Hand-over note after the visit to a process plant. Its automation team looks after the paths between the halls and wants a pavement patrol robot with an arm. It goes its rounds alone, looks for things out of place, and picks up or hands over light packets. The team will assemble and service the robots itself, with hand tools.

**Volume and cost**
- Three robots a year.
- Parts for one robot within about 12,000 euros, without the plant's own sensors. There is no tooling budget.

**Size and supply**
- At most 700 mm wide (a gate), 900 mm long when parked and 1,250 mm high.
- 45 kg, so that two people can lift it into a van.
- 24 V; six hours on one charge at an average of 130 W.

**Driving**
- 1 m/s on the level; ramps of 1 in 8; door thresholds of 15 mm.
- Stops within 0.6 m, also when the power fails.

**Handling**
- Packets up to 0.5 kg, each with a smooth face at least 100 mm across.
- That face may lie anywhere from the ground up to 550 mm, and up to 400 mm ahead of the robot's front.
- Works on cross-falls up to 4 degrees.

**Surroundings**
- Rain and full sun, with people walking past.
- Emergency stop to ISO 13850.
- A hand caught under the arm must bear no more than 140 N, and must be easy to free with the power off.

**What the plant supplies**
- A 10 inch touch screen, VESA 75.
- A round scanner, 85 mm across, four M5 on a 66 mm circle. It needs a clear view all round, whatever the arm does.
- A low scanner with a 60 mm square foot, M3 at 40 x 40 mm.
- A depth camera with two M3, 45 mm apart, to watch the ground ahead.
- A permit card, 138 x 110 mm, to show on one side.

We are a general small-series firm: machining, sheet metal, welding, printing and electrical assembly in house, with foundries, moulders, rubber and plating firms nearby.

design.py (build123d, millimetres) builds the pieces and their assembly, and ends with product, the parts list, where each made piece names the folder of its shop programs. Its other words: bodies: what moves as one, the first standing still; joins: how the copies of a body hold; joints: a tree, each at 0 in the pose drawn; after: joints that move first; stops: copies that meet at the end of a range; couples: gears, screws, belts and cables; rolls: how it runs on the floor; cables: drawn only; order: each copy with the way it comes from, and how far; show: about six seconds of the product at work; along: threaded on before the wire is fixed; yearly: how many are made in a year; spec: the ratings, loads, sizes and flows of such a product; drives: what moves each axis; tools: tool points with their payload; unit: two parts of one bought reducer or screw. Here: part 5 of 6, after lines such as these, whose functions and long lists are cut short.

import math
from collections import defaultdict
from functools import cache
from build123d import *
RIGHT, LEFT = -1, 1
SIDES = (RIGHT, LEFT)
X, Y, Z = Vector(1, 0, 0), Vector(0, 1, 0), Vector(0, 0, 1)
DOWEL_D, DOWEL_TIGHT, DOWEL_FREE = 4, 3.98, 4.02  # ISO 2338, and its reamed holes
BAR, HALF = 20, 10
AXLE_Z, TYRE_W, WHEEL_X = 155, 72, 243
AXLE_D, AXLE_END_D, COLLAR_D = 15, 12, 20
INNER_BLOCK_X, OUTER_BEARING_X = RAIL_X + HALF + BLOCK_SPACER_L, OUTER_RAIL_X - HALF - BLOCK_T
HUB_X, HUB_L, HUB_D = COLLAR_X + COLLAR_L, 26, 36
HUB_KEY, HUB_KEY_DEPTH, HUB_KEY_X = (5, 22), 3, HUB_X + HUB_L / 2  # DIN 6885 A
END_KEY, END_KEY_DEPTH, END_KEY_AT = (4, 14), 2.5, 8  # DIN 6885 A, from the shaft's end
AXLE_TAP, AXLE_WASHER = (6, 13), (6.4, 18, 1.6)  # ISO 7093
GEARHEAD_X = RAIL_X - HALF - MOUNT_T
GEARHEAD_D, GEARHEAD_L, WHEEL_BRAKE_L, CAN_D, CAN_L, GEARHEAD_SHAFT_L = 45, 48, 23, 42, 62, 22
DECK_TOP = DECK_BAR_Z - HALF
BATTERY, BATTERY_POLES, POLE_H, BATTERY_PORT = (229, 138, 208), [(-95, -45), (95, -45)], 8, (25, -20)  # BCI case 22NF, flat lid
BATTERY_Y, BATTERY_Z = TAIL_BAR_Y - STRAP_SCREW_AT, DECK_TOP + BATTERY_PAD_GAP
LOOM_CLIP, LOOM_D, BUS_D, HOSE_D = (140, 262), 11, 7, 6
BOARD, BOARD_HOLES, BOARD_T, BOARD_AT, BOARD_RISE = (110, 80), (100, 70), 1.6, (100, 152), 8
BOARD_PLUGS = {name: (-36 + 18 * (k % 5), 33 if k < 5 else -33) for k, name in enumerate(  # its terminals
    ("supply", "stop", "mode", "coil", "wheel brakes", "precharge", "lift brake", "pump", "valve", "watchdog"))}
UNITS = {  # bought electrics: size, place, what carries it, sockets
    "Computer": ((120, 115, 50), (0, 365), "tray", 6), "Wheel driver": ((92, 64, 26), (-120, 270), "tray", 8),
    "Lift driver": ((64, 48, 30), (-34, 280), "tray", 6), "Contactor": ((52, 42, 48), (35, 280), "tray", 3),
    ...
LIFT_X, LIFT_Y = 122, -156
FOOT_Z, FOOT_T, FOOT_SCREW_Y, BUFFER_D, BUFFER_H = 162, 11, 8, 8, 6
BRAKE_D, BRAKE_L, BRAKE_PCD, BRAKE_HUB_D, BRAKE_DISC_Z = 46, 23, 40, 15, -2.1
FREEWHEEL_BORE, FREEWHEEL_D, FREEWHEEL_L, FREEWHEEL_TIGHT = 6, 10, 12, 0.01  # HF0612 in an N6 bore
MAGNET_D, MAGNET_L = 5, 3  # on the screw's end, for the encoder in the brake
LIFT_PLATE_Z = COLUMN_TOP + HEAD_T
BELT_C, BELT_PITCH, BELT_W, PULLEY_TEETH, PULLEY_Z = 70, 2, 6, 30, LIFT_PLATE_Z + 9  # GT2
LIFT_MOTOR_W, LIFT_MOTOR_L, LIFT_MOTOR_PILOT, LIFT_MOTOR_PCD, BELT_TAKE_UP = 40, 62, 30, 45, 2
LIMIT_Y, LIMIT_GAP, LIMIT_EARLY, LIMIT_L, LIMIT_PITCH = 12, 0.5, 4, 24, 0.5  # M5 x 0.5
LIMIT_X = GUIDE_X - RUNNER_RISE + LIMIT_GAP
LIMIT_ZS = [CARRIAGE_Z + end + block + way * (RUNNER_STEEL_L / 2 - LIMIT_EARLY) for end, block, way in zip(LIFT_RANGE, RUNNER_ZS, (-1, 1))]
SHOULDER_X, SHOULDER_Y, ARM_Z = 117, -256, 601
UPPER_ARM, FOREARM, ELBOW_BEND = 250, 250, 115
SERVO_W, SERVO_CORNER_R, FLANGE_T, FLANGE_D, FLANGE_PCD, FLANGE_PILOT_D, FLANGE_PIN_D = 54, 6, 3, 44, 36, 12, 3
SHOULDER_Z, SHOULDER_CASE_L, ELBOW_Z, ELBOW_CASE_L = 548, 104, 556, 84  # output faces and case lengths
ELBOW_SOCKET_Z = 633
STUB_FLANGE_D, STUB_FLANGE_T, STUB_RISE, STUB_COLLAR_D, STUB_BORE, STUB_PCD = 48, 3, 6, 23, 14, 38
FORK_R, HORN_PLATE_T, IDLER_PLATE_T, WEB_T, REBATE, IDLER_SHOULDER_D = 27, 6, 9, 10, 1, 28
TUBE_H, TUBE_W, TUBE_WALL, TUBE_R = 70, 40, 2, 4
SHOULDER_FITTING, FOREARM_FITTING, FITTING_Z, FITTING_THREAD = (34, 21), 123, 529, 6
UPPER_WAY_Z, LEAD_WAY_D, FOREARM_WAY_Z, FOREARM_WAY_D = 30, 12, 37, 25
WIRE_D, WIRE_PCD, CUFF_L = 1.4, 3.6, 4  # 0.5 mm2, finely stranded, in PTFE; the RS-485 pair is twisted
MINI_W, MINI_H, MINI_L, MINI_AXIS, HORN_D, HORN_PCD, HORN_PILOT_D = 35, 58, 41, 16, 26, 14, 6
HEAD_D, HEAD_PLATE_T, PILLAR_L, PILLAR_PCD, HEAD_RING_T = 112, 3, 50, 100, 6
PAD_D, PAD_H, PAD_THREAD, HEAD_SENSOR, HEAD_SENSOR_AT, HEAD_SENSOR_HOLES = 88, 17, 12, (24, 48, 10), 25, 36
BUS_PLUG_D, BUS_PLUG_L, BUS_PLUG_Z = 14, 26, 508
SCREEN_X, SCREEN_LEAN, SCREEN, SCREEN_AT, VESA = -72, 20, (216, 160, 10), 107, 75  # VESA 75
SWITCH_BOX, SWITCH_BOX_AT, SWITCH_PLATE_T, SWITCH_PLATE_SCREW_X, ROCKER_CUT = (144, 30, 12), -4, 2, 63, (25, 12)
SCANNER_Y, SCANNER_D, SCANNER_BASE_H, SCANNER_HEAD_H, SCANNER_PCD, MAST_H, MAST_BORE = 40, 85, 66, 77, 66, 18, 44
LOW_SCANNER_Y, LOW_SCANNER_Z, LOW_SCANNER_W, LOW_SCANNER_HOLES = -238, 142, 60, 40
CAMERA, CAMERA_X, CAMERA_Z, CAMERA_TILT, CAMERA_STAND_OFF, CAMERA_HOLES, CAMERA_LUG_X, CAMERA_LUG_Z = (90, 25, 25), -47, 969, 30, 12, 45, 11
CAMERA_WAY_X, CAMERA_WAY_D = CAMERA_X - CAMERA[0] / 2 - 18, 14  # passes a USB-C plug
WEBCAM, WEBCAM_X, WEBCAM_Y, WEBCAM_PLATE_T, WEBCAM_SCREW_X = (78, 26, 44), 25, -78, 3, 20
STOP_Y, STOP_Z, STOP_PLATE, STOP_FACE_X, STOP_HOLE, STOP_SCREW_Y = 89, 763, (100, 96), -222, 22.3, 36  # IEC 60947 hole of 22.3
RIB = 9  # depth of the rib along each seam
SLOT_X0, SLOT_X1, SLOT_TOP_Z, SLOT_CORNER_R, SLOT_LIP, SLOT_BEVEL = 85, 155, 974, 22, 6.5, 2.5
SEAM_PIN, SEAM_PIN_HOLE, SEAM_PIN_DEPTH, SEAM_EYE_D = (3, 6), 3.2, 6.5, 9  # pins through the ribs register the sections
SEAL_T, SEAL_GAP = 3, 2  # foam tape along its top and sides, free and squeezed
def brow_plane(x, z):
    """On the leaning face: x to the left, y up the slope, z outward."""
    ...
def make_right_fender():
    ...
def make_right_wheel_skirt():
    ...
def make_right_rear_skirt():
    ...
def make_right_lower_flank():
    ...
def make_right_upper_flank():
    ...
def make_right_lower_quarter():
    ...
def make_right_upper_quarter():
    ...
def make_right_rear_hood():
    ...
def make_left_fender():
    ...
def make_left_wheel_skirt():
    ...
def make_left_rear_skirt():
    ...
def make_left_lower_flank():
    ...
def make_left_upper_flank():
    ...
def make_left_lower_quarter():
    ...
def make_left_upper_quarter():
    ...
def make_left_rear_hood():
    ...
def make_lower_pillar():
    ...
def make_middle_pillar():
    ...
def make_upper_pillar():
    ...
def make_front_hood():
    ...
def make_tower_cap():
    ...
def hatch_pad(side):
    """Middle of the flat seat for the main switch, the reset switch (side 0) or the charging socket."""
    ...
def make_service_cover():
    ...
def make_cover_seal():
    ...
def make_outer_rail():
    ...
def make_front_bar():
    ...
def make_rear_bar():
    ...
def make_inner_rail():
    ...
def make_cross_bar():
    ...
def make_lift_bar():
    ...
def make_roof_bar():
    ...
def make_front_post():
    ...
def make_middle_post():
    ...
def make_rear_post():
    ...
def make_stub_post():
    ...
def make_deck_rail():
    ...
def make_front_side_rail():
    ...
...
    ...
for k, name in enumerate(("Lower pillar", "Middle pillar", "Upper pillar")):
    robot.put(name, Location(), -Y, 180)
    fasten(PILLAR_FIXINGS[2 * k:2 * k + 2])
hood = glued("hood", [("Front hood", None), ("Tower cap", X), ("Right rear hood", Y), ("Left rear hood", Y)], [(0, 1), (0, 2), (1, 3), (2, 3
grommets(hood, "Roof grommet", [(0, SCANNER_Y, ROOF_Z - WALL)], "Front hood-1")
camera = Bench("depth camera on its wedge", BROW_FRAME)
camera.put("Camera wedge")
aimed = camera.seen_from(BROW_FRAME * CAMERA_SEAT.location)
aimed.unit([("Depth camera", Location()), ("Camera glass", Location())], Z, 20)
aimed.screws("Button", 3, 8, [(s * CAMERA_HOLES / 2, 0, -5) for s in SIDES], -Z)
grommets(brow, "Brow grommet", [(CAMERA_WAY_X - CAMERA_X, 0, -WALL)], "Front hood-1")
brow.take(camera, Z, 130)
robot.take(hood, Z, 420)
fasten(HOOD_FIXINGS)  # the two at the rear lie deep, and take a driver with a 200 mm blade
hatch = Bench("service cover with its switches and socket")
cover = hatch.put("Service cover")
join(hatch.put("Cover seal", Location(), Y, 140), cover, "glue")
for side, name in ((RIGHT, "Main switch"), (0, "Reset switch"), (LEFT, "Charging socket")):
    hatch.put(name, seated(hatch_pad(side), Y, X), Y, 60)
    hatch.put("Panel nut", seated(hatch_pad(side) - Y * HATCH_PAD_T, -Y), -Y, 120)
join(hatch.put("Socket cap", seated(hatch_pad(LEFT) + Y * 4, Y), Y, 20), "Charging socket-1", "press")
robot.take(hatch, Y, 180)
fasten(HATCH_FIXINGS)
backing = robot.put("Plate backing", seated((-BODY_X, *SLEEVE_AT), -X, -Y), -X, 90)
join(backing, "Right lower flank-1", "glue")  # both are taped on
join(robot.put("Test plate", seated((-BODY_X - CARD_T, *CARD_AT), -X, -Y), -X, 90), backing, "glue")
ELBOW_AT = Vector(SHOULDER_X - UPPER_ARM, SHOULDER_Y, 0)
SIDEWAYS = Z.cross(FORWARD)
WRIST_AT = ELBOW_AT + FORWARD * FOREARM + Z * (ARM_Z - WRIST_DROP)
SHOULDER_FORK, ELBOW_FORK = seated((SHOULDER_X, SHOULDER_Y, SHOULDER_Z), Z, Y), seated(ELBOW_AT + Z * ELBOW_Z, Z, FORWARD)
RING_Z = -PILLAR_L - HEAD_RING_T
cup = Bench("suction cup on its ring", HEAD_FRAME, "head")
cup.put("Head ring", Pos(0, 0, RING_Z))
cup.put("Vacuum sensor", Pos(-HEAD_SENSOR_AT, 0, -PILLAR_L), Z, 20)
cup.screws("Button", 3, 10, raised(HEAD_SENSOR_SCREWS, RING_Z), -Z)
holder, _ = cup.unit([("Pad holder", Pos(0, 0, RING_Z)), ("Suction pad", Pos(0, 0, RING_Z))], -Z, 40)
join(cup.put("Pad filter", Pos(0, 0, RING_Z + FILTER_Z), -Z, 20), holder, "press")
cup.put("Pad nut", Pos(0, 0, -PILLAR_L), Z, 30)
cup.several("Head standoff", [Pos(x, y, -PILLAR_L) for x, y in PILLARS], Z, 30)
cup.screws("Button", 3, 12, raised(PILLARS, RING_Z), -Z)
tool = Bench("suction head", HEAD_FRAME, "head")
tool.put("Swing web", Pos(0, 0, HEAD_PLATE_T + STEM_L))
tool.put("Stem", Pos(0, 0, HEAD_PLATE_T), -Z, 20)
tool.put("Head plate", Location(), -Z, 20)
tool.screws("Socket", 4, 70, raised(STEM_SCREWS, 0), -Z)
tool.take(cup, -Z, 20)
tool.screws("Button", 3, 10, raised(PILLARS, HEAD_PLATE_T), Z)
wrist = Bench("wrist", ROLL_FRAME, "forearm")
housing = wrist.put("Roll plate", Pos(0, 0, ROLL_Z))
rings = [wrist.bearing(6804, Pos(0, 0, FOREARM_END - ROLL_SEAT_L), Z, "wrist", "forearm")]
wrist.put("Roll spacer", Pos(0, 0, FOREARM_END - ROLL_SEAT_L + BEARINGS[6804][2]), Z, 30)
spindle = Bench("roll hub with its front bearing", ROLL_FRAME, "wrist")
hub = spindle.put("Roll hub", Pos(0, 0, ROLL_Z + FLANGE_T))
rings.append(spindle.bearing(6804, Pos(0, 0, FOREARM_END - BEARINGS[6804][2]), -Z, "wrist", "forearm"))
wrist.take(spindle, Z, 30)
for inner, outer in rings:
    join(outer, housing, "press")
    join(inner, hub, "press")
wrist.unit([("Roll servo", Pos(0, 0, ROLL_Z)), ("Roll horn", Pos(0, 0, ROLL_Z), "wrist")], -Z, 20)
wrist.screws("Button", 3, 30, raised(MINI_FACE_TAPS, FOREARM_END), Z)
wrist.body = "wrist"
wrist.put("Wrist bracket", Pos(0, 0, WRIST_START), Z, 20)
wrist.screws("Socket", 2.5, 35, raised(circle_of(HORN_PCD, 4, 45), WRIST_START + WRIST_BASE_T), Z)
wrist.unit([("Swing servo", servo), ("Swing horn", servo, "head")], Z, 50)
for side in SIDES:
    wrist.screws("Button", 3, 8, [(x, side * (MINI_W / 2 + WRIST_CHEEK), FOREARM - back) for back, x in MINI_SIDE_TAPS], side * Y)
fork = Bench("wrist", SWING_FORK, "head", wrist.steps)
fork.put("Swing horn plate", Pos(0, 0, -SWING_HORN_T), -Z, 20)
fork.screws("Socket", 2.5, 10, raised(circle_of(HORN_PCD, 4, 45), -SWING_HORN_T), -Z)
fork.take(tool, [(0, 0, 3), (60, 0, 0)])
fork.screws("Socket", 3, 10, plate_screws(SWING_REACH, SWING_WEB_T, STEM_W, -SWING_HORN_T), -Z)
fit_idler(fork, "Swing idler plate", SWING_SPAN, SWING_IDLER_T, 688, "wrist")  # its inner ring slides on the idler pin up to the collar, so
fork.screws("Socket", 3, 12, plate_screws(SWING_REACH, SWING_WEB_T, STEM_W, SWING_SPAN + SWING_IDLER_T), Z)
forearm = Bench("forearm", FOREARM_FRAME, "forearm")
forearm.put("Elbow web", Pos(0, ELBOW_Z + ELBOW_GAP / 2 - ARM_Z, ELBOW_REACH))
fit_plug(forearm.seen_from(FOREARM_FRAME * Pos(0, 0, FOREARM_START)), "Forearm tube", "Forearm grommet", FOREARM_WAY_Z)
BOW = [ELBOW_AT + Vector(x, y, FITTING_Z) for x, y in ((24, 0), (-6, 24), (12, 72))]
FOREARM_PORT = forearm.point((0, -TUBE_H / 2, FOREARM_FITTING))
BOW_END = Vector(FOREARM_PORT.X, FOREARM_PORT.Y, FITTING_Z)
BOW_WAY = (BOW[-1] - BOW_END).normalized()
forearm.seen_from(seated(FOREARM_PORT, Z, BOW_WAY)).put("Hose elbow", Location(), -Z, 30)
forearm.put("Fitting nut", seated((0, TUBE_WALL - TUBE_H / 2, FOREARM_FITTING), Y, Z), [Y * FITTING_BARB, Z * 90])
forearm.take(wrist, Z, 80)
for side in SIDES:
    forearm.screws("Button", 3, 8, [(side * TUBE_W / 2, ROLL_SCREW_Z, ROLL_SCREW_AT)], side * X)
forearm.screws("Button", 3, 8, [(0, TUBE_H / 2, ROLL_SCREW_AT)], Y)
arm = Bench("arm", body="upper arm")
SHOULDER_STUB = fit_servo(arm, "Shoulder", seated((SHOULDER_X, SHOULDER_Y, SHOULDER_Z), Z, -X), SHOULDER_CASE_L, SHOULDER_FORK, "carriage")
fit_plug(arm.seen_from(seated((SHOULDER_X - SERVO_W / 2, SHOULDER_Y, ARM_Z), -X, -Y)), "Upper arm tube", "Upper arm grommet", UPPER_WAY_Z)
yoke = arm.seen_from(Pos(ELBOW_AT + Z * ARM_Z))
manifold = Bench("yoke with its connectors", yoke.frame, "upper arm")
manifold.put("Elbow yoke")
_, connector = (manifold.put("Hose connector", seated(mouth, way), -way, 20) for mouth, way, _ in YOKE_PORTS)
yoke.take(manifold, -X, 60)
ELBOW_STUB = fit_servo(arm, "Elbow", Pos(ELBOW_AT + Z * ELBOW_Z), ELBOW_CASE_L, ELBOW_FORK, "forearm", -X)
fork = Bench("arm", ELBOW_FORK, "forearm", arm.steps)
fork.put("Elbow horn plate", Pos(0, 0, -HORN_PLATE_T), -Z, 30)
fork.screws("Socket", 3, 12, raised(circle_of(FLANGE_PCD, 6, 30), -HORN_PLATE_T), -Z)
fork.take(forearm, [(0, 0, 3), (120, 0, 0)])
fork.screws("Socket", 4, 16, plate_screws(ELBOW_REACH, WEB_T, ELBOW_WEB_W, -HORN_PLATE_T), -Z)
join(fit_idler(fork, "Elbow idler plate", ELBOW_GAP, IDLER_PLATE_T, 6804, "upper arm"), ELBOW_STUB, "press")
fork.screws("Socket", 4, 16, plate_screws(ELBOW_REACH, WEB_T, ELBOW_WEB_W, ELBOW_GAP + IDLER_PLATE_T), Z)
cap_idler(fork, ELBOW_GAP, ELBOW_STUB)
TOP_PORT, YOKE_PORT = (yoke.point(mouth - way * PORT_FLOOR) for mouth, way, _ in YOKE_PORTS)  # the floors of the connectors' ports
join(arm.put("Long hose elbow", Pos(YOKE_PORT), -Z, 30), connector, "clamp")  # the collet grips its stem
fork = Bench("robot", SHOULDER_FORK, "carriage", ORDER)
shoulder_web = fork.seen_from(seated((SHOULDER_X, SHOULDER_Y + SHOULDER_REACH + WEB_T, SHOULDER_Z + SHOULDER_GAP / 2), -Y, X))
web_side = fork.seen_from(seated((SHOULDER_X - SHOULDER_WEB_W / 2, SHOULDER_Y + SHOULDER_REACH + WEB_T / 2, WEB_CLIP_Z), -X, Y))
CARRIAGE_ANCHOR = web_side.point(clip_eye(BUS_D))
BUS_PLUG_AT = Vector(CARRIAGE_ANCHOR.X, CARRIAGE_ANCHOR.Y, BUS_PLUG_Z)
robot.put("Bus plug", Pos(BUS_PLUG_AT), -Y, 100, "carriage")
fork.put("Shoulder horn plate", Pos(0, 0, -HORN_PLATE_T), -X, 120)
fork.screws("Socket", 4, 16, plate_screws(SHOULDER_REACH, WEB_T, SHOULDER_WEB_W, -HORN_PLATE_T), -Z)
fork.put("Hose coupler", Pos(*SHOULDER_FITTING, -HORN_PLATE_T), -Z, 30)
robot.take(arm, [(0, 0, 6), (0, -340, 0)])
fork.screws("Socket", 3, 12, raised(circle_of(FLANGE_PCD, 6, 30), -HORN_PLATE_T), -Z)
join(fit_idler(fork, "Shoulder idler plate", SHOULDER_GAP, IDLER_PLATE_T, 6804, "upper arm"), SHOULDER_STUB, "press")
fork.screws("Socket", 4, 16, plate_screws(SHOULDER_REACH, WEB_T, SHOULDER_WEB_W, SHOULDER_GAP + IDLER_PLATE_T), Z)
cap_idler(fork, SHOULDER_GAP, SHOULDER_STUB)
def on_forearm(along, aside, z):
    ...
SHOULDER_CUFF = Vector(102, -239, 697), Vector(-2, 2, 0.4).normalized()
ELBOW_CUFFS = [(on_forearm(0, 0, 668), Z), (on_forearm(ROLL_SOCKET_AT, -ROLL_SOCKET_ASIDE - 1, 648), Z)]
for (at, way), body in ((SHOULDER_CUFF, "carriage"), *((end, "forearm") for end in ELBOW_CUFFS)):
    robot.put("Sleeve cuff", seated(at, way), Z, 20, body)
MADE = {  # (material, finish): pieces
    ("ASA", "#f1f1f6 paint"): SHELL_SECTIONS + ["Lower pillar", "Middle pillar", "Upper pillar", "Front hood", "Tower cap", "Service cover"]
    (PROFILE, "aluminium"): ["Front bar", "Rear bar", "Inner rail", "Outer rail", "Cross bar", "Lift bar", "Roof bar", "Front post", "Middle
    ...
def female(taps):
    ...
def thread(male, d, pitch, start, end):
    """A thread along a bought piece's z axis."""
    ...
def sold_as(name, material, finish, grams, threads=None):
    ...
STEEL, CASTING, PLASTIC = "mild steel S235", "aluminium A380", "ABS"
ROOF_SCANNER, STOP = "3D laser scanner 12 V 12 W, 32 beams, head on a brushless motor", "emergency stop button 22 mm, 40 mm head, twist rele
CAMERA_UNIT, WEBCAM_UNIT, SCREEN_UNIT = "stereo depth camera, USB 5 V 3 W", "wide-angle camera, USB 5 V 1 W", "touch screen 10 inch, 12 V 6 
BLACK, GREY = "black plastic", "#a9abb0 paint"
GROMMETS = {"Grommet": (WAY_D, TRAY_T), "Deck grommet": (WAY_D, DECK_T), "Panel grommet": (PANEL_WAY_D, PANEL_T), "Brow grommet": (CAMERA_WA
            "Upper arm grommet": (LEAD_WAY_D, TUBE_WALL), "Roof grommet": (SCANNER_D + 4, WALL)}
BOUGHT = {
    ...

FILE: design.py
    "Camera glass": sold_as(CAMERA_UNIT, "glass", "#1c2030 plastic", 4),
    "Bay camera": sold_as(WEBCAM_UNIT, PLASTIC, "#77797e plastic", 85, female(WEBCAM_TAPS)),
    "Bay camera front": sold_as(WEBCAM_UNIT, "PC", "#14181f plastic", 3),
    "Screen": sold_as(SCREEN_UNIT, PLASTIC, "#26272b plastic", 380, female(SCREEN_TAPS)),
    "Screen glass": sold_as(SCREEN_UNIT, "glass", "#4c525b plastic", 70),
    "Mode switch": sold_as("rocker switch, snap-in 25 x 12, 24 V 1 A", "PA6", BLACK, 6),
    "Stop body": sold_as(STOP, "PA6", BLACK, 30, thread(True, PANEL_THREAD, 1, 0, -16)),
    "Stop head": sold_as(STOP, "PA6", "#d0202a plastic", 14),
    "Stop legend": sold_as("legend plate for a 22 mm stop button", PLASTIC, "#e0a818 plastic", 4),
    "Panel nut": sold_as("panel nut M22 x 1", "PA6", BLACK, 2, thread(False, PANEL_THREAD, 1, 0, 5)),
    "Main switch": sold_as("battery switch 22 mm, 24 V 50 A", "PA6", "#d0202a plastic", 60, thread(True, PANEL_THREAD, 1, 0, -16)),
    "Reset switch": sold_as("flush push button 22 mm, momentary, 1 NO 24 V 3 A", "PA6", BLACK, 30, thread(True, PANEL_THREAD, 1, 0, -16)),
    "Charging socket": sold_as("charging socket 22 mm, 3 touch-proof female poles, 30 V 10 A", "zinc", "nickel", 30, thread(True, PANEL_THREAD, 1, 0, -16)),
    "Socket cap": sold_as("weather cap for a 22 mm socket", "rubber EPDM", "black rubber", 2),
    "Cover seal": sold_as(f"self-adhesive sealing tape {RIB - 2} x {SEAL_T}, closed-cell EPDM foam", "foam", "black rubber", 3),
    "Bus plug": sold_as("in-line cable coupling, 4 poles, 30 V 8 A, for 7 mm cable", "PA6", "#1c3cb0 plastic", 8),
    "Battery": sold_as("lithium iron phosphate battery 24 V 40 Ah, case 22NF, with protection board, thermistor and capped poles", PLASTIC, BLACK, 9400),
    **{name: sold_as(f"grommet for a {d} mm hole in {grip} mm sheet", "rubber", "white rubber" if name == "Roof grommet" else "black rubber", round(d / 12, 1)) for name, (d, grip) in GROMMETS.items()},
    "Forearm grommet": sold_as(f"pierceable sealing grommet for a {FOREARM_WAY_D} mm hole in {TUBE_WALL} mm sheet, IP65", "rubber EPDM", "black rubber", 3),
    "Cable bush": sold_as(f"sealing bush with a brim for a {STUB_BORE} mm bore, four holes for single cores, IP65", "rubber EPDM", "black rubber", 4),
    "Sleeve cuff": sold_as(f"end cuff for a {BUS_D} mm cable sleeve", "PA6", BLACK, 0.2),
    **{name: sold_as(f"P-clip for {d} mm cable", "PA6", BLACK, 2) for name, d in (("Loom clip", LOOM_D), ("Bus clip", BUS_D), ("Hose clip", HOSE_D))},
    "Bar clip": sold_as("cable clip for profile 20", "PA6", "#1c2cb0 plastic", 3),
}


# ======================================================================== cables and hoses

def plug(name, k=0):
    """Where a lead leaves a unit's socket, and its way out."""
    _, (x, y), on, _ = UNITS[name]
    return Vector(x, y, TRAY_TOP if on == "tray" else DECK_TOP) + Vector(unit_sockets(name)[k]), Z


def terminal(name):
    x, y = BOARD_PLUGS[name]
    return Vector(BOARD_AT[0] + x, BOARD_AT[1] + y, BOARD_Z + BOARD_T), Z


def cable(d, colour, start, *through, bodies=("frame",)):
    """From a (point, way out) through points to another; a number among them passes on to the next of its bodies."""
    *middle, end = through
    points, body = [(bodies[0], Vector(start[0]))], 0
    for at in middle:
        if isinstance(at, int):
            body = at
        else:
            points.append((bodies[body], Vector(at)))
    points.append((bodies[-1], Vector(end[0])))
    ways = [start[1], *((b[1] - p[1]).normalized() + (p[1] - a[1]).normalized() for a, p, b in zip(points, points[1:], points[2:])), -end[1]]
    return {"d": d, "finish": f"{colour} rubber", "through": [[on, listed(at), listed(way.normalized())] for (on, at), way in zip(points, ways)]}


def arch(d, colour, start, end, top):
    """A lead between two sockets on the tray, over a height."""
    (a, _), (b, _) = start, end
    return cable(d, colour, start, ((a.X + b.X) / 2, (a.Y + b.Y) / 2, top), end)


def cores(start, *through, across, bodies):
    """The four cores of the bus, side by side along a cable's points; across: the way in which two of them lie apart at its end."""
    middle = cable(WIRE_D, "black", start, *through, bodies=bodies)
    lines = [[] for _ in WIRES]
    for on, at, way in reversed(middle["through"]):
        way = Vector(way)
        across = (across - way * across.dot(way)).normalized()
        for line, (x, y) in zip(lines, WIRES):
            line.insert(0, [on, listed(Vector(at) + across * x + way.cross(across) * y), listed(way)])
    return [middle | {"through": line} for line in lines]


def straight(at, way):
    """Through a clip."""
    return [Vector(at) + way * run for run in (-14, 0, 14)]


def on_motor(side, x, y, z):
    """In the gearhead's frame."""
    return (AXLE_FRAME[side] * Pos(x, y, GEARHEAD_X + z)).position


MINUS_POLE, PLUS_POLE = ((Vector(x, BATTERY_Y + y, BATTERY_Z + BATTERY[2] + POLE_H), Z) for x, y in BATTERY_POLES)
SWITCH_IN, SWITCH_OUT = ((hatch_pad(RIGHT) + Vector(0, -44, z), -Y) for z in (-4, 4))
RESET_LEAD = hatch_pad(0) - Y * 40, -Y
CHARGING_PORT = Vector(BATTERY_PORT[0], BATTERY_Y + BATTERY_PORT[1], BATTERY_Z + BATTERY[2] - 4), Z
MOTOR_SOCKET = {s: (on_motor(s, 0, GEARHEAD_D / 2 + 5, -GEARHEAD_L - WHEEL_BRAKE_L / 2), Z) for s in SIDES}
SHOULDER_TOP, ELBOW_TOP = Vector(SHOULDER_X, SHOULDER_Y, SHOULDER_Z + FLANGE_T + SHOULDER_CASE_L - 4), ELBOW_AT + Z * (ELBOW_Z + FLANGE_T + ELBOW_CASE_L - 4)
SHOULDER_PORT = (SHOULDER_FORK * Pos(*SHOULDER_FITTING, -HORN_PLATE_T)).position
ROLL_SOCKETS = [(on_forearm(ROLL_SOCKET_AT, s * ROLL_SOCKET_ASIDE, WRIST_AT.Z + MINI_H - MINI_AXIS - 4), Z) for s in SIDES]
SHOULDER_ARCH = [Vector(77, -210, 650), Vector(78, -212, 675), Vector(87, -222, 694)]
ELBOW_ARCH = [on_forearm(*at) for at in ((10, -5, 688), (40, -16, 698), (85, -17, 697), (122, -9, 680))]
WRIST_ARCH = [on_forearm(*at) for at in ((150, 25, 677), (183, 61, 671), (209, 68, 632), (219, 47, 603))]  # long enough to bend on 4 diameters at full roll
LIMIT_LEADS = [(Vector(LIFT_X + LIMIT_X + LIMIT_L, LIFT_Y + LIMIT_Y, z), X) for z in LIMIT_ZS]
SENSOR = {name: (cup.point((-HEAD_SENSOR_AT, y, HEAD_SENSOR[2] - 2 - PILLAR_L)), Z) for name, y in SENSOR_PORTS.items()}
UPPER_WAY_X, LANE_X = SHOULDER_X - SERVO_W / 2 - UPPER_WAY_Z, (SLOT_X0 + LIFT_X + TONGUE_X) / 2
SWING_SOCKETS = [(on_forearm(FOREARM - 28, MINI_L / 2 - 4, WRIST_AT.Z + z), SIDEWAYS) for z in (5, -5)]

# Rails; every wire is fused where it begins
#   24 V, 40 A: battery (40 Ah), main fuse, main switch, fuse block, contactor; 6 mm2 wire. All fuses stand behind the service cover.
#   24 V, always on, from the fuse block: converter (7.5 A, 1 mm2); power board with the safety relay and the radio stop (3 A, 0.5 mm2).
#   24 V switched, from the contactor through the fuse block: wheel driver with the shunt regulator (30 A, 4 mm2); lift driver (10 A, 1 mm2);
#     arm bus (5 A, 0.5 mm2 or more to its end); precharge lead (2 A, 0.5 mm2).
#   Precharge: the watchdog switches it on for 1 s at most, closes the contactor once the bus shows 20 V, and switches it off. It has a 0.2 A fuse.
#   Charging, 10 A: socket, charging fuse, the pack's protected port; 1 mm2.
#   12 V, 10 A: converter. Its 7 A output (1 mm2) feeds the computer, and through it the screen and both cameras: 55 W, 4.6 A.
#     Its 3 A output (0.5 mm2) feeds the hub, and through it both scanners and the inertial unit: 26 W, 2.1 A.
#   5 V: USB, for both cameras and the inertial unit; the power board has a regulator of its own.
# Loads and inputs
#   Wheel motors (16 A peak each), their encoders and brakes: wheel driver, one loom each; the brakes' 24 V comes from the power board.
#   Lift motor (8 A peak) and encoder, two limit switches: lift driver. Lift brake: power board.
#   Encoder on the ball screw: lift driver. If it parts from the motor's by 1 mm, the belt has let go, and the brake is set.
#   Shoulder, elbow, roll and swing servos with their encoders, vacuum sensor: one bus (24 V, RS-485) from the lift driver's bus terminal.
#   Stop button, radio stop and the watchdog's relay: in series, on both channels of the safety relay. It drops the contactor, the precharge, all three
#     brakes and both drivers' enables, and stays off until the reset switch is pressed and the contactor's mirror contact shows it open. The computer stays on.
#   Pump and vent valve: power board, ahead of the stop chain, so a stop drops no load. Mode switch: an input of the power board's watchdog.
# Inside the shell the fixed leads are tied to the frame's bars; the ties and the plugs are not drawn
CABLES = [
    # supply; the leads to the service cover lie in loops under the tray, and let it come 300 out
    cable(5, "red", PLUS_POLE, (91, 329, 439), (79, 345, 458), (73, 350, 484), (72, 362, 524), (80, 385, 540), (85, 405, 523), plug("Main fuse", 0)),
    cable(5, "red", plug("Main fuse", 1), (99, 402, 532), (93, 374, 552), (84, 354, 524), (81, 350, 478), (70, 332, 446), (56, 285, 432), (36, 215, 420), (-8, 196, 420), (-42, 250, 428), (-50, 340, 436), SWITCH_IN),
    cable(5, "red", SWITCH_OUT, (-50, 340, 444), (-50, 270, 442), (-66, 212, 438), (-100, 220, 438), (-96, 275, 442), (-76, 325, 445), (-73, 344, 476), (-78, 354, 530), (-96, 382, 566), (-110, 408, 545), plug("Fuse block", 4)),
    cable(5, "black", MINUS_POLE, (-93, 329, 438), (-84, 344, 458), (-81, 349, 484), (-84, 358, 528), (-91, 385, 552), (-98, 410, 535), plug("Fuse block", 5)),
    arch(5, "red", plug("Fuse block", 4), plug("Contactor", 0), 610),
    arch(5, "red", plug("Contactor", 1), plug("Fuse block", 6), 598),
    arch(4, "red", plug("Fuse block", 0), plug("Wheel driver", 7), 552),
    arch(4, "black", plug("Fuse block", 5), plug("Wheel driver", 6), 578),
    arch(5, "black", plug("Fuse block", 1), plug("Lift driver", 3), 560),
    arch(4, "black", plug("Fuse block", 7), plug("Lift driver", 0), 588),
    arch(5, "black", plug("Fuse block", 2), plug("Converter", 3), 632),
    arch(4, "black", plug("Fuse block", 3), terminal("supply"), 645),
    *[cable(4, colour, plug("Wheel driver", k), (-70, 240, top), (x - 8, 228, 530), (x, 229, 470), (60 + x, 200, 400), (108 + x, 172, 280), (plug("Shunt regulator")[0] + X * x, Z))
      for colour, k, x, top in (("red", 2, 3, 570), ("black", 3, -3, 556))],
    cable(5, "black", (hatch_pad(LEFT) - Y * 30, -Y), (46, 350, 440), (34, 280, 444), (44, 212, 440), (84, 204, 440), (98, 260, 442), (88, 322, 445), (81, 341, 476), (80, 341, 504), (90, 359, 526), (100, 377, 506), plug("Charging fuse", 1)),
    cable(5, "black", CHARGING_PORT, (34, 348, 434), (62, 344, 450), (73, 342, 478), (72, 340, 504), (79, 358, 524), (86, 377, 504), plug("Charging fuse", 0)),
    arch(4, "black", plug("Converter", 0), plug("Computer", 5), 580),
    arch(4, "black", plug("Converter", 2), plug("Network hub", 7), 575),
    # control
    arch(4, "blue", plug("Computer", 2), plug("Network hub", 0), 622),
    arch(3, "grey", plug("Network hub", 4), plug("Wheel driver", 1), 600),
    arch(3, "grey", plug("Network hub", 5), plug("Lift driver", 2), 540),
    arch(3, "grey", plug("Network hub", 3), (Vector(BOARD_AT[0] - 24, BOARD_AT[1], BOARD_Z + BOARD_T), Z), 535),  # to the USB socket of the watchdog's module
    arch(3, "grey", terminal("coil"), plug("Contactor", 2), 565),
    arch(3, "red", terminal("precharge"), plug("Fuse block", 8), 616),
    arch(3, "grey", terminal("wheel brakes"), plug("Wheel driver", 5), 630),
    # stop chain
    cable(4, "yellow", plug("Safety relay", 0), (-112, 172, 620), (-112, 125, 735), (-145, 94, 762), (Vector(STOP_FACE_X - STOP_SEAT + 42, STOP_Y, STOP_Z), X)),
    arch(4, "yellow", plug("Safety relay", 2), terminal("stop"), 612),
    arch(4, "yellow", plug("Safety relay", 3), plug("Radio stop"), 592),
    arch(3, "yellow", plug("Safety relay", 4), plug("Wheel driver", 1), 552),
    arch(3, "yellow", plug("Safety relay", 5), plug("Lift driver", 2), 574),
    arch(3, "yellow", plug("Safety relay", 7), plug("Contactor", 2), 586),
    cable(3, "yellow", RESET_LEAD, (-8, 320, 440), (-22, 230, 404), (-20, 170, 400), (-8, 168, 440), (-4, 222, 452), (-3, 235, 480), (-14, 230, 545), (-52, 219, 566), plug("Safety relay", 6)),
    arch(4, "yellow", plug("Safety relay", 1), terminal("watchdog"), 600),
    cable(3, "grey", terminal("mode"), (55, 120, 640), (-50, 125, 900), (-70, 92, 982), (-72, 0, 984), *(SCREEN_PLANE.from_local_coords((0, up, 8)) for up in (215, 110, 10)),
          (SCREEN_PLANE.from_local_coords((0, SWITCH_BOX_AT, BAR - 1)), -SCREEN_PLANE.z_dir)),
    # wheels and lift
    cable(LOOM_D, "black", plug("Wheel driver", 4), (-120, 290, 625), (30, 225, 660), (125, 150, 580), (140, 80, 535), (138, 38, 485), (135, 56, 400), (139, 63, 310), *straight((LOOM_CLIP[0], 64, LOOM_CLIP[1]), -Z),
          (136, 55, 226), (124, 32, 216), (111, 8, 205), MOTOR_SOCKET[LEFT]),
    cable(8, "black", plug("Wheel driver", 0), (-160, 241, 528), (-186, 224, 528), (-194, 208, 478), (-150, 160, 350), (-58, 120, 260), (-49, 120, 200), (-54, 90, 168), (-74, 58, 186), (-88, 40, 216), (-101, 14, 222), (-107, 1, 202), MOTOR_SOCKET[RIGHT]),
    *[cable(3, colour, (on_motor(s, way * 14.5, 0, CAN_END - 8), -s * X), on_motor(s, way * 16, -12, CAN_END - 24), on_motor(s, way * 20, -28, CAN_END - 8), on_motor(s, way * 18, -27, CAN_END + 30),
            (on_motor(s, way * 12, -19.6, -GEARHEAD_L - WHEEL_BRAKE_L / 2), (-Z - s * X).normalized())) for s in SIDES for way, colour in ((-s, "red"), (s, "black"))],
    cable(7, "black", plug("Lift driver", 4), (0, 265, 660), (95, 150, 830), (122, 10, 902), (Vector(LIFT_X, LIFT_Y + BELT_C + LIFT_MOTOR_W / 2 + 8, LIFT_PLATE_Z + 9 - LIFT_MOTOR_L), Y)),
    cable(3, "grey", plug("Lift driver", 5), (20, 262, 650), (110, 140, 790), (185, -20, 850), (199, -115, 892), (191, -140, 901), LIMIT_LEADS[1]),
    cable(3, "grey", plug("Lift driver", 1), (20, 245, 590), (170, 215, 560), (202, 180, 480), (203, 90, 432), (201, -95, 395), (198, -138, 335), (193, -143, 225), (189, -144, 198), LIMIT_LEADS[0]),
    *[cable(3, "grey", start, over, (20 + x, 109, 500), (20 + x, 111, 440), (42 + x, 117, 260), (45 + x, 120, 196), (48 + x, 80, 186), (60 + x, -30, 186), (70 + x, -120, z + 4), (80, -150, z),
            (Vector(LIFT_X - BRAKE_D / 2, LIFT_Y, z), -X))
      for start, over, x, z in ((terminal("lift brake"), (58, 112, 540), 4, FOOT_Z - 12), (plug("Lift driver", 1), (0, 180, 600), 0, FOOT_Z - 19))],
    # sensors and screen
    cable(6, "black", plug("Network hub", 6), (8, 185, 640), (0, 110, 790), (0, 46, 900), (Vector(0, SCANNER_Y, MAST_Z + MAST_H + 6), -Z)),
    cable(6, "black", plug("Network hub", 1), (-8, 144, 516), (-15, 127, 536), (-24, 108, 516), (-22, 109, 480), (-21, 111, 440), (-38, 116, 260), (-40, 120, 196), (-42, 75, 135), (-50, -50, 108), (-60, -170, 104), (-56, -214, 102), (-18, -230, 102), (0, LOW_SCANNER_Y + 8, 124),
          (Vector(0, LOW_SCANNER_Y + 8, LOW_SCANNER_Z), -Z)),
    cable(3, "grey", plug("Network hub", 2), (13, 126, 525), (17, 111, 495), (15, 112, 440), (4, 148, 300), plug("Inertial unit")),
    cable(4, "black", plug("Computer", 3), (-50, 385, 600), (-115, 200, 760), (-135, 140, 920), (-130, 92, 978), (-122, 40, 982), (-111, -40, 978), *(brow_plane(CAMERA_WAY_X, CAMERA_Z).from_local_coords((0, 0, z)) for z in (-12, 4)),
          (aimed.point((-CAMERA[0] / 2, 0, CAMERA[2] / 2)), -X)),
    cable(5, "black", plug("Computer", 0), (-75, 255, 640), (-143, 115, 568), (-144, 73, 554), (-136, 42, 568), (-54, 42, 680), (7, 35, 703), (22, -10, 790), (SCREEN_PLANE.from_local_coords((88, SCREEN_AT, BAR)), -SCREEN_PLANE.z_dir)),
    cable(6, "black", plug("Computer", 1), (-50, 250, 672), (-128, 115, 565), (-135, 73, 547), (-116, 42, 568), (-56, 40, 637), (6, 38, 671), (42, 0, 692), (Vector(WEBCAM_X + 10, WEBCAM_Y + WEBCAM[1] / 2, WEBCAM_Z - WEBCAM[2] / 2), Y)),
    # vacuum
    cable(3, "grey", terminal("pump"), (135, 170, 545), (150, 218, 505), (146, 218, 440), (-10, 180, 350), (-100, 152, 300), plug("Vacuum pump", 1)),
    cable(3, "grey", terminal("valve"), (148, 172, 555), (152, 220, 515), (152, 225, 476), (146, 226, 436), (-10, 198, 390), (-108, 222, 310), plug("Vent valve", 2)),
    cable(HOSE_D, "black", plug("Vacuum pump", 0), (-126, 192, 300), plug("Vent valve", 1)),
    cable(HOSE_D, "black", plug("Vent valve", 0), (-142, 234, 280), (-98, 202, 325), (-54, 169, 280), plug("Relief valve", 0)),
    cable(HOSE_D, "black", plug("Relief valve", 1), (-38, 169, 280), (-61, 204, 325), (-84, 238, 295), plug("Water trap", 0)),
    # The hose and the bus hang in free loops, with slack for the whole stroke behind the tower, and leave the slot in the lane beside the tongue.
    cable(HOSE_D, "black", plug("Water trap", 1), (-92, 238, 335), (-160, 226, 390), (-188, 212, 455), (-180, 196, 503), (-153, 170, 494), *straight(HOSE_ANCHOR, -Y),
          (-146, 73, 500), (-122, 36, 470), (-54, 32, 416), (14, 24, 382), (84, 0, 356), (124, -36, 322), (112, -78, 288), (84, -108, 286), (80, -138, 314), (88, -166, 344), (LANE_X, -196, 364), 1,
          (120, -219, 450), (104, -222, 484), SHOULDER_PORT - Z * (COUPLER_L + 6), (SHOULDER_PORT - Z * (COUPLER_L - 8), -Z), bodies=("frame", "carriage")),
    cable(HOSE_D, "black", (SHOULDER_PORT + Z * FITTING_BARB, Z), (88, -226, 600), (80, -227, 646), (83, -220, 676), (86, -222, 702), 1, (73, -243, 718), (60, -257, 694),
          (UPPER_WAY_X, SHOULDER_Y, 652), (UPPER_WAY_X, SHOULDER_Y, 632), (49, -251, 603), (20, -253, 590), TOP_PORT + X * 18,
          (TOP_PORT, X), bodies=("carriage", "upper arm")),
    cable(HOSE_D, "black", (Vector(YOKE_PORT.X - PORT_FLOOR, YOKE_PORT.Y, FITTING_Z), -X), (YOKE_PORT.X - FITTING_PORT, YOKE_PORT.Y, FITTING_Z), BOW[0], 1, *BOW[1:],
          BOW_END + BOW_WAY * FITTING_PORT, (BOW_END + BOW_WAY * PORT_FLOOR, BOW_WAY), bodies=("upper arm", "forearm")),
    cable(HOSE_D, "black", (FOREARM_PORT + Z * FITTING_BARB, Z), on_forearm(FOREARM_FITTING, 0, 628), on_forearm(FOREARM_FITTING, 0, 639), on_forearm(126, -9, 658), on_forearm(146, -30, 672), on_forearm(192, -50, 642), 1,
          on_forearm(205, -62, 560), on_forearm(196, -78, 490), on_forearm(203, -50, 466), on_forearm(218, -18, 470), SENSOR["pump"], bodies=("forearm", "head")),
    cable(PAD_HOSE_D, "black", SENSOR["pad"], SENSOR["pad"][0] + Z * 13, cup.point((-HEAD_SENSOR_AT / 2, SENSOR_PORTS["pad"] / 2, RING_Z + 43)), cup.point((0, 0, RING_Z + 28)), (cup.point((0, 0, RING_Z + 18)), Z), bodies=("head",)),
    # arm bus: robot cable as far as the coupling; from there a sleeve, which the clip grips with the cores in it
    cable(BUS_D, "black", plug("Lift driver", 0), (-70, 252, 548), (-112, 232, 552), (-136, 198, 520), (-135, 168, 490), *straight(BUS_ANCHOR, -Y), (-134, 73, 499), (-112, 44, 472), (-48, 40, 423), (20, 32, 389), (88, 8, 365),
          (124, -30, 337), (112, -76, 307), (84, -108, 306), (80, -138, 335), (88, -166, 366), (LANE_X, -198, 392), 1, BUS_PLUG_AT - Z * 24, BUS_PLUG_AT, BUS_PLUG_AT + Z * BUS_PLUG_L, *straight(CARRIAGE_ANCHOR, Z),
          *SHOULDER_ARCH, SHOULDER_CUFF, bodies=("frame", "carriage")),
    *cores((BUS_PLUG_AT + Z * BUS_PLUG_L, Z), *straight(CARRIAGE_ANCHOR, Z), *SHOULDER_ARCH, SHOULDER_CUFF[0], 1, SHOULDER_TOP + Z * 28, SHOULDER_TOP + Z * 22, (SHOULDER_TOP, Z),
           across=X, bodies=("carriage", "upper arm")),
    cable(6, "black", (Vector(SHOULDER_X - SERVO_W / 2 + 4, SHOULDER_Y, ARM_Z), -X), (55, -262, 602), (10, -262, 622), (-28, SHOULDER_Y, 630.5), (-62, SHOULDER_Y, 630.5), (-85, SHOULDER_Y, 632.5), (Vector(ELBOW_AT.X + SERVO_W / 2 - 4, SHOULDER_Y, ELBOW_SOCKET_Z), X), bodies=("upper arm",)),
    *cores((ELBOW_TOP, Z), ELBOW_TOP + Z * 22, 1, ELBOW_CUFFS[0][0], *ELBOW_ARCH, ELBOW_CUFFS[1][0], ROLL_SOCKETS[0][0] + Z * 12, ROLL_SOCKETS[0], across=SIDEWAYS, bodies=("upper arm", "forearm")),
    cable(BUS_D, "black", ELBOW_CUFFS[0], *ELBOW_ARCH, ELBOW_CUFFS[1], bodies=("forearm",)),  # their sleeve, in which they turn freely
    cable(5, "black", ROLL_SOCKETS[1], *(ROLL_SOCKETS[1][0] + Z * up for up in (6, 18)), *WRIST_ARCH[:2], 1, *WRIST_ARCH[2:], SWING_SOCKETS[0], bodies=("forearm", "wrist")),
    cable(4, "black", SWING_SOCKETS[1], on_forearm(214, 48, 568), 1, on_forearm(178, 58, 505), on_forearm(190, 38, 465), on_forearm(214, 22, 465), SENSOR["bus"], bodies=("wrist", "head")),
]

def copies(name, piece):
    return [place * piece for place in PLACES[name]]


if __name__ == "__main__":
    assembly = Compound(children=[
        *copies("Right fender", make_right_fender()),  # Right fender
        *copies("Right wheel skirt", make_right_wheel_skirt()),  # Right wheel skirt
        *copies("Right rear skirt", make_right_rear_skirt()),  # Right rear skirt
        *copies("Right lower flank", make_right_lower_flank()),  # Right lower flank
        *copies("Right upper flank", make_right_upper_flank()),  # Right upper flank
        *copies("Right lower quarter", make_right_lower_quarter()),  # Right lower quarter
        *copies("Right upper quarter", make_right_upper_quarter()),  # Right upper quarter
        *copies("Right rear hood", make_right_rear_hood()),  # Right rear hood
        *copies("Left fender", make_left_fender()),  # Left fender
        *copies("Left wheel skirt", make_left_wheel_skirt()),  # Left wheel skirt
        *copies("Left rear skirt", make_left_rear_skirt()),  # Left rear skirt
        *copies("Left lower flank", make_left_lower_flank()),  # Left lower flank
        *copies("Left upper flank", make_left_upper_flank()),  # Left upper flank
        *copies("Left lower quarter", make_left_lower_quarter()),  # Left lower quarter
        *copies("Left upper quarter", make_left_upper_quarter()),  # Left upper quarter
        *copies("Left rear hood", make_left_rear_hood()),  # Left rear hood
        *copies("Lower pillar", make_lower_pillar()),  # Lower pillar
        *copies("Middle pillar", make_middle_pillar()),  # Middle pillar
        *copies("Upper pillar", make_upper_pillar()),  # Upper pillar
        *copies("Front hood", make_front_hood()),  # Front hood
        *copies("Tower cap", make_tower_cap()),  # Tower cap
        *copies("Service cover", make_service_cover()),  # Service cover
        *copies("Front bar", make_front_bar()),  # Front bar
        *copies("Rear bar", make_rear_bar()),  # Rear bar
        *copies("Inner rail", make_inner_rail()),  # Inner rail
        *copies("Outer rail", make_outer_rail()),  # Outer rail
        *copies("Cross bar", make_cross_bar()),  # Cross bar
        *copies("Lift bar", make_lift_bar()),  # Lift bar
        *copies("Roof bar", make_roof_bar()),  # Roof bar
        *copies("Front post", make_front_post()),  # Front post
        *copies("Middle post", make_middle_post()),  # Middle post
        *copies("Rear post", make_rear_post()),  # Rear post
        *copies("Stub post", make_stub_post()),  # Stub post
        *copies("Deck rail", make_deck_rail()),  # Deck rail
        *copies("Front side rail", make_front_side_rail()),  # Front side rail
        *copies("Rear side rail", make_rear_side_rail()),  # Rear side rail
        *copies("Battery stop", make_battery_stop()),  # Battery stop
        *copies("Tower post", make_tower_post()),  # Tower post
        *copies("Roof post", make_roof_post()),  # Roof post
        *copies("Screen strut", make_screen_strut()),  # Screen strut
        *copies("Lift column", make_lift_column()),  # Lift column
        *copies("Sensor rail", make_sensor_rail()),  # Sensor rail
        *copies("Upper arm tube", make_upper_arm_tube()),  # Upper arm tube
        *copies("Forearm tube", make_forearm_tube()),  # Forearm tube
        *copies("Stem", make_stem()),  # Stem
        *copies("Bearing block", make_bearing_block()),  # Bearing block
        *copies("Block spacer", make_block_spacer()),  # Block spacer
        *copies("Motor mount", make_motor_mount()),  # Motor mount
        *copies("Wheel hub", make_wheel_hub()),  # Wheel hub
        *copies("Foot block", make_foot_block()),  # Foot block
        *copies("Head block", make_head_block()),  # Head block
        *copies("Mast", make_mast()),  # Mast
        *copies("Carriage", make_carriage()),  # Carriage
        *copies("Tongue", make_tongue()),  # Tongue
        *copies("Shoulder web", make_shoulder_web()),  # Shoulder web
        *copies("Shoulder horn plate", make_shoulder_horn_plate()),  # Shoulder horn plate
        *copies("Shoulder idler plate", make_shoulder_idler_plate()),  # Shoulder idler plate
        *copies("Elbow web", make_elbow_web()),  # Elbow web
        *copies("Elbow horn plate", make_elbow_horn_plate()),  # Elbow horn plate
        *copies("Elbow idler plate", make_elbow_idler_plate()),  # Elbow idler plate
        *copies("Idler stub", make_idler_stub()),  # Idler stub
        *copies("Idler cap", make_idler_cap()),  # Idler cap
        *copies("Tube plug", make_tube_plug()),  # Tube plug
        *copies("Elbow yoke", make_elbow_yoke()),  # Elbow yoke
        *copies("Roll plate", make_roll_plate()),  # Roll plate
        *copies("Roll spacer", make_roll_spacer()),  # Roll spacer
        *copies("Roll hub", make_roll_hub()),  # Roll hub
        *copies("Wrist bracket", make_wrist_bracket()),  # Wrist bracket
        *copies("Swing horn plate", make_swing_horn_plate()),  # Swing horn plate
        *copies("Swing idler plate", make_swing_idler_plate()),  # Swing idler plate
        *copies("Swing web", make_swing_web()),  # Swing web
        *copies("Battery deck", make_battery_deck()),  # Battery deck
        *copies("Electronics tray", make_electronics_tray()),  # Electronics tray
        *copies("Battery strap", make_battery_strap()),  # Battery strap
        *copies("Lift plate", make_lift_plate()),  # Lift plate
        *copies("Sensor bridge", make_sensor_bridge()),  # Sensor bridge
        *copies("Switch plate", make_switch_plate()),  # Switch plate
        *copies("Webcam plate", make_webcam_plate()),  # Webcam plate
        *copies("Head plate", make_head_plate()),  # Head plate
        *copies("Cover strip", make_cover_strip()),  # Cover strip
        *copies("Stop plate", make_stop_plate()),  # Stop plate
        *copies("Axle", make_axle()),  # Axle
        *copies("Lower bay panel", make_lower_bay_panel()),  # Lower bay panel
        *copies("Upper bay panel", make_upper_bay_panel()),  # Upper bay panel
        *copies("Plate backing", make_plate_backing()),  # Plate backing
        *copies("Test plate", make_test_plate()),  # Test plate
        *copies("Head ring", make_head_ring()),  # Head ring
        *copies("Stop housing", make_stop_housing()),  # Stop housing
        *copies("Camera wedge", make_camera_wedge()),  # Camera wedge
        *copies("Belt cover", make_belt_cover()),  # Belt cover
        *copies("Scanner cradle", make_scanner_cradle()),  # Scanner cradle
        *copies("Switch box", make_switch_box()),  # Switch box
        *copies("Edge strip", make_edge_strip()),  # Edge strip
        *copies("Battery pad", make_battery_pad()),  # Battery pad
        *copies("Power board", make_power_board()),  # Power board
        *copies("Bearing 6202 inner ring", make_inner_ring(6202)),  # Bearing 6202 inner ring
        *copies("Bearing 6202 outer ring", make_outer_ring(6202)),  # Bearing 6202 outer ring
        *copies("Bearing 6804 inner ring", make_inner_ring(6804)),  # Bearing 6804 inner ring
        *copies("Bearing 6804 outer ring", make_outer_ring(6804)),  # Bearing 6804 outer ring
        *copies("Bearing 6000 inner ring", make_inner_ring(6000)),  # Bearing 6000 inner ring
        *copies("Bearing 6000 outer ring", make_outer_ring(6000)),  # Bearing 6000 outer ring
        *copies("Bearing 608 inner ring", make_inner_ring(608)),  # Bearing 608 inner ring
        *copies("Bearing 608 outer ring", make_outer_ring(608)),  # Bearing 608 outer ring
        *copies("Bearing 688 inner ring", make_inner_ring(688)),  # Bearing 688 inner ring
        *copies("Bearing 688 outer ring", make_outer_ring(688)),  # Bearing 688 outer ring
        *copies("Slot nut M4", make_slot_nut(4)),  # Slot nut M4
        *copies("Slot nut M5", make_slot_nut(5)),  # Slot nut M5
        *copies("Lock nut M3", make_nut(3, 5.5, 2.4, 1.6)),  # Lock nut M3
        *copies("Lock nut M4", make_nut(4, 7, 3.2, 1.8)),  # Lock nut M4
        *copies("Lock nut M8", make_nut(8, 13, 6.8, 2.4)),  # Lock nut M8
        *copies("Computer", make_unit("Computer", fins=12)),  # Computer
        *copies("Wheel driver", make_unit("Wheel driver", fins=8)),  # Wheel driver
        *copies("Lift driver", make_unit("Lift driver", fins=6)),  # Lift driver
        *copies("Contactor", make_unit("Contactor", barrel=42)),  # Contactor
        *copies("Converter", make_unit("Converter", fins=8)),  # Converter
        *copies("Network hub", make_unit("Network hub")),  # Network hub
        *copies("Radio stop", make_unit("Radio stop")),  # Radio stop
        *copies("Vacuum pump", make_unit("Vacuum pump", barrel=42)),  # Vacuum pump
        *copies("Vent valve", make_unit("Vent valve")),  # Vent valve
        *copies("Inertial unit", make_unit("Inertial unit")),  # Inertial unit
        *copies("Main fuse", make_unit("Main fuse")),  # Main fuse
        *copies("Shunt regulator", make_unit("Shunt regulator")),  # Shunt regulator
        *copies("Charging fuse", make_unit("Charging fuse")),  # Charging fuse
        *copies("Fuse block", make_unit("Fuse block")),  # Fuse block
        *copies("Safety relay", make_unit("Safety relay")),  # Safety relay
        *copies("Water trap", make_unit("Water trap", barrel=36)),  # Water trap
        *copies("Relief valve", make_unit("Relief valve")),  # Relief valve
        *copies("Set screw", make_set_screw()),  # Set screw
        *copies("Fitting nut", make_nut(FITTING_THREAD, 10, 3)),  # Fitting nut
        *copies("Seam pin", make_pin(*SEAM_PIN)),  # Seam pin
        *copies("Dowel 4x12", make_pin(DOWEL_D, 12)),  # Dowel 4x12
        *copies("Insert M3", make_insert(3)),  # Insert M3
        *copies("Insert M4", make_insert(4)),  # Insert M4
        *copies("Insert M5", make_insert(5)),  # Insert M5
        *copies("Corner bracket", make_corner_bracket()),  # Corner bracket
        *copies("Coupling key", make_key(*END_KEY)),  # Coupling key
        *copies("Hub key", make_key(*HUB_KEY)),  # Hub key
        *copies("Coupling hub", make_coupling_hub()),  # Coupling hub
        *copies("Coupling disc", make_coupling_disc()),  # Coupling disc
        *copies("Axle spacer", make_ring(AXLE_D + 0.1, COLLAR_D, OUTER_BEARING_X - HUB_X - HUB_L)),  # Axle spacer
        *copies("Axle washer", make_ring(*AXLE_WASHER)),  # Axle washer
        *copies("Board standoff", make_standoff(BOARD_RISE)),  # Board standoff
        *copies("Head standoff", make_standoff(PILLAR_L)),  # Head standoff
        *copies("Rim", make_rim()),  # Rim
        *copies("Tyre", make_tyre()),  # Tyre
        *copies("Wheel gearhead", make_wheel_gearhead()),  # Wheel gearhead
        *copies("Wheel brake", make_wheel_brake()),  # Wheel brake
        *copies("Wheel motor", make_wheel_motor()),  # Wheel motor
        *copies("Gearhead shaft", make_gearhead_shaft()),  # Gearhead shaft
        *copies("Castor plate", make_castor_plate()),  # Castor plate
        *copies("Castor fork", make_castor_fork()),  # Castor fork
        *copies("Castor disc", make_castor_disc()),  # Castor disc
        *copies("Castor tyre", make_castor_tyre()),  # Castor tyre
        *copies("Guide rail", make_guide_rail()),  # Guide rail
        *copies("Guide runner", make_guide_runner()),  # Guide runner
        *copies("Ball screw", make_ball_screw()),  # Ball screw
        *copies("Ball nut", make_ball_nut()),  # Ball nut
        *copies("Bearing lock nut", make_lock_nut()),  # Bearing lock nut
        *copies("Lift brake", make_lift_brake()),  # Lift brake
        *copies("Lift brake disc", make_lift_brake_disc()),  # Lift brake disc
        *copies("Freewheel", make_ring(FREEWHEEL_BORE, FREEWHEEL_D, FREEWHEEL_L)),  # Freewheel
        *copies("Encoder magnet", make_pin(MAGNET_D, MAGNET_L)),  # Encoder magnet
        *copies("Buffer", make_buffer()),  # Buffer
        *copies("Limit switch", make_limit_switch()),  # Limit switch
        *copies("Lift motor", make_lift_motor()),  # Lift motor
        *copies("Lift motor shaft", make_lift_motor_shaft()),  # Lift motor shaft
        *copies("Pulley", make_pulley()),  # Pulley
        *copies("Belt", make_belt()),  # Belt
        *copies("Shoulder servo", make_joint_servo(SHOULDER_CASE_L, SHOULDER_TAPS, ARM_Z - SHOULDER_Z)),  # Shoulder servo
        *copies("Shoulder flange", make_servo_flange()),  # Shoulder flange
        *copies("Elbow servo", make_joint_servo(ELBOW_CASE_L, ELBOW_TAPS, ELBOW_SOCKET_Z - ELBOW_Z)),  # Elbow servo
        *copies("Elbow flange", make_servo_flange()),  # Elbow flange
        *copies("Roll servo", make_wrist_servo(ROLL_TAPS, idler=False)),  # Roll servo
        *copies("Roll horn", make_servo_horn()),  # Roll horn
        *copies("Swing servo", make_wrist_servo(SWING_TAPS, idler=True)),  # Swing servo
        *copies("Swing horn", make_servo_horn()),  # Swing horn
        *copies("Pad holder", make_pad_holder()),  # Pad holder
        *copies("Suction pad", make_suction_pad()),  # Suction pad
        *copies("Pad filter", make_pad_filter()),  # Pad filter
        *copies("Pad nut", make_nut(PAD_THREAD, 17, 4)),  # Pad nut
        *copies("Vacuum sensor", make_vacuum_sensor()),  # Vacuum sensor

        *copies("Hose elbow", make_hose_elbow(FOREARM_PORT.Z - FITTING_Z)),  # Hose elbow
        *copies("Long hose elbow", make_long_hose_elbow(YOKE_PORT.Z - FITTING_Z)),  # Long hose elbow
        *copies("Hose connector", make_hose_connector()),  # Hose connector
        *copies("Hose coupler", make_hose_coupler()),  # Hose coupler
        *copies("Roof scanner base", make_roof_scanner_base()),  # Roof scanner base
        *copies("Roof scanner head", make_roof_scanner_head()),  # Roof scanner head
        *copies("Low scanner", make_low_scanner()),  # Low scanner
        *copies("Depth camera", make_depth_camera()),  # Depth camera
        *copies("Camera glass", make_camera_glass()),  # Camera glass
        *copies("Bay camera", make_bay_camera()),  # Bay camera
        *copies("Bay camera front", make_bay_camera_front()),  # Bay camera front
        *copies("Screen", make_screen()),  # Screen
        *copies("Screen glass", make_screen_glass()),  # Screen glass
        *copies("Mode switch", make_mode_switch()),  # Mode switch
        *copies("Stop body", make_stop_body()),  # Stop body
        *copies("Stop head", make_stop_head()),  # Stop head
        *copies("Stop legend", make_stop_legend()),  # Stop legend
        *copies("Panel nut", make_nut(PANEL_THREAD, 26, 5)),  # Panel nut
        *copies("Main switch", make_main_switch()),  # Main switch
        *copies("Reset switch", make_reset_switch()),  # Reset switch
        *copies("Charging socket", make_charging_socket()),  # Charging socket
        *copies("Socket cap", make_socket_cap()),  # Socket cap
        *copies("Cover seal", make_cover_seal()),  # Cover seal
        *copies("Bus plug", make_bus_plug()),  # Bus plug
        *copies("Battery", make_battery()),  # Battery
        *copies("Grommet", make_grommet(*GROMMETS["Grommet"])),  # Grommet
        *copies("Deck grommet", make_grommet(*GROMMETS["Deck grommet"])),  # Deck grommet
        *copies("Panel grommet", make_grommet(*GROMMETS["Panel grommet"])),  # Panel grommet
        *copies("Brow grommet", make_grommet(*GROMMETS["Brow grommet"])),  # Brow grommet
        *copies("Upper arm grommet", make_grommet(*GROMMETS["Upper arm grommet"])),  # Upper arm grommet
        *copies("Forearm grommet", make_forearm_grommet()),  # Forearm grommet
        *copies("Roof grommet", make_grommet(*GROMMETS["Roof grommet"])),  # Roof grommet
        *copies("Cable bush", make_cable_bush(STUB_BORE)),  # Cable bush
        *copies("Sleeve cuff", make_ring(BUS_D, BUS_D + 2, CUFF_L)),  # Sleeve cuff
        *copies("Loom clip", make_clip(LOOM_D)),  # Loom clip
        *copies("Bus clip", make_clip(BUS_D)),  # Bus clip
        *copies("Hose clip", make_clip(HOSE_D)),  # Hose clip
        *copies("Bar clip", make_bar_clip()),  # Bar clip
        *copies("Socket screw M5x25", make_socket_screw(5, 25)),  # Socket screw M5x25
        *copies("Button screw M5x8", make_button_screw(5, 8)),  # Button screw M5x8
        *copies("Button screw M8x20", make_button_screw(8, 20)),  # Button screw M8x20
        *copies("Button screw M4x8", make_button_screw(4, 8)),  # Button screw M4x8
        *copies("Button screw M4x10", make_button_screw(4, 10)),  # Button screw M4x10
        *copies("Socket screw M3x6", make_socket_screw(3, 6)),  # Socket screw M3x6
        *copies("Button screw M4x12", make_button_screw(4, 12)),  # Button screw M4x12
        *copies("Button screw M3x6", make_button_screw(3, 6)),  # Button screw M3x6
        *copies("Socket screw M4x12", make_socket_screw(4, 12)),  # Socket screw M4x12
        *copies("Socket screw M5x60", make_socket_screw(5, 60)),  # Socket screw M5x60
        *copies("Socket screw M8x16", make_socket_screw(8, 16)),  # Socket screw M8x16
        *copies("Button screw M6x12", make_button_screw(6, 12)),  # Button screw M6x12
        *copies("Socket screw M3x10", make_socket_screw(3, 10)),  # Socket screw M3x10
        *copies("Socket screw M3x8", make_socket_screw(3, 8)),  # Socket screw M3x8
        *copies("Socket screw M3x30", make_socket_screw(3, 30)),  # Socket screw M3x30
        *copies("Socket screw M4x16", make_socket_screw(4, 16)),  # Socket screw M4x16
        *copies("Socket screw M5x40", make_socket_screw(5, 40)),  # Socket screw M5x40
        *copies("Socket screw M5x20", make_socket_screw(5, 20)),  # Socket screw M5x20
        *copies("Button screw M5x16", make_button_screw(5, 16)),  # Button screw M5x16
        *copies("Socket screw M5x30", make_socket_screw(5, 30)),  # Socket screw M5x30
        *copies("Socket screw M4x30", make_socket_screw(4, 30)),  # Socket screw M4x30
        *copies("Bright button screw M4x8", make_button_screw(4, 8)),  # Bright button screw M4x8
        *copies("Button screw M5x12", make_button_screw(5, 12)),  # Button screw M5x12
        *copies("Bright button screw M3x6", make_button_screw(3, 6)),  # Bright button screw M3x6
        *copies("Button screw M3x8", make_button_screw(3, 8)),  # Button screw M3x8
        *copies("Socket screw M3x12", make_socket_screw(3, 12)),  # Socket screw M3x12
        *copies("Button screw M3x10", make_button_screw(3, 10)),  # Button screw M3x10
        *copies("Button screw M3x12", make_button_screw(3, 12)),  # Button screw M3x12
        *copies("Socket screw M4x70", make_socket_screw(4, 70)),  # Socket screw M4x70
        *copies("Button screw M3x30", make_button_screw(3, 30)),  # Button screw M3x30
        *copies("Socket screw M2.5x35", make_socket_screw(2.5, 35)),  # Socket screw M2.5x35
        *copies("Socket screw M2.5x10", make_socket_screw(2.5, 10)),  # Socket screw M2.5x10
        *copies("Bright button screw M3x8", make_button_screw(3, 8)),  # Bright button screw M3x8
        *copies("Button screw M4x20", make_button_screw(4, 20)),  # Button screw M4x20
    ])

WHEEL_AT = {s: [s * WHEEL_X, 0, AXLE_Z] for s in SIDES}
UNFOLDED = {"shoulder": 90}


def hinge(name, on, moves, at, axis, **more):
    return {"name": name, "type": "hinge", "on": on, "moves": moves, "at": listed(at), "axis": listed(axis)} | more


def drive(joint, fixed, moving, rated, peak, speed, **more):
    return {"joint": joint, "by": [fixed, moving], "rated": rated, "peak": peak, "speed": speed} | more


product = {
    "name": "Pavement patrol robot with lift and folding arm",
    "yearly": 3,
    "pieces": {name: {"folder": name.lower().replace(" ", "_"), "material": material, "finish": finish} for (material, finish), names in MADE.items() for name in names} | BOUGHT | SCREWS_USED,
    "bodies": dict(BODIES),
    "joins": JOINS,
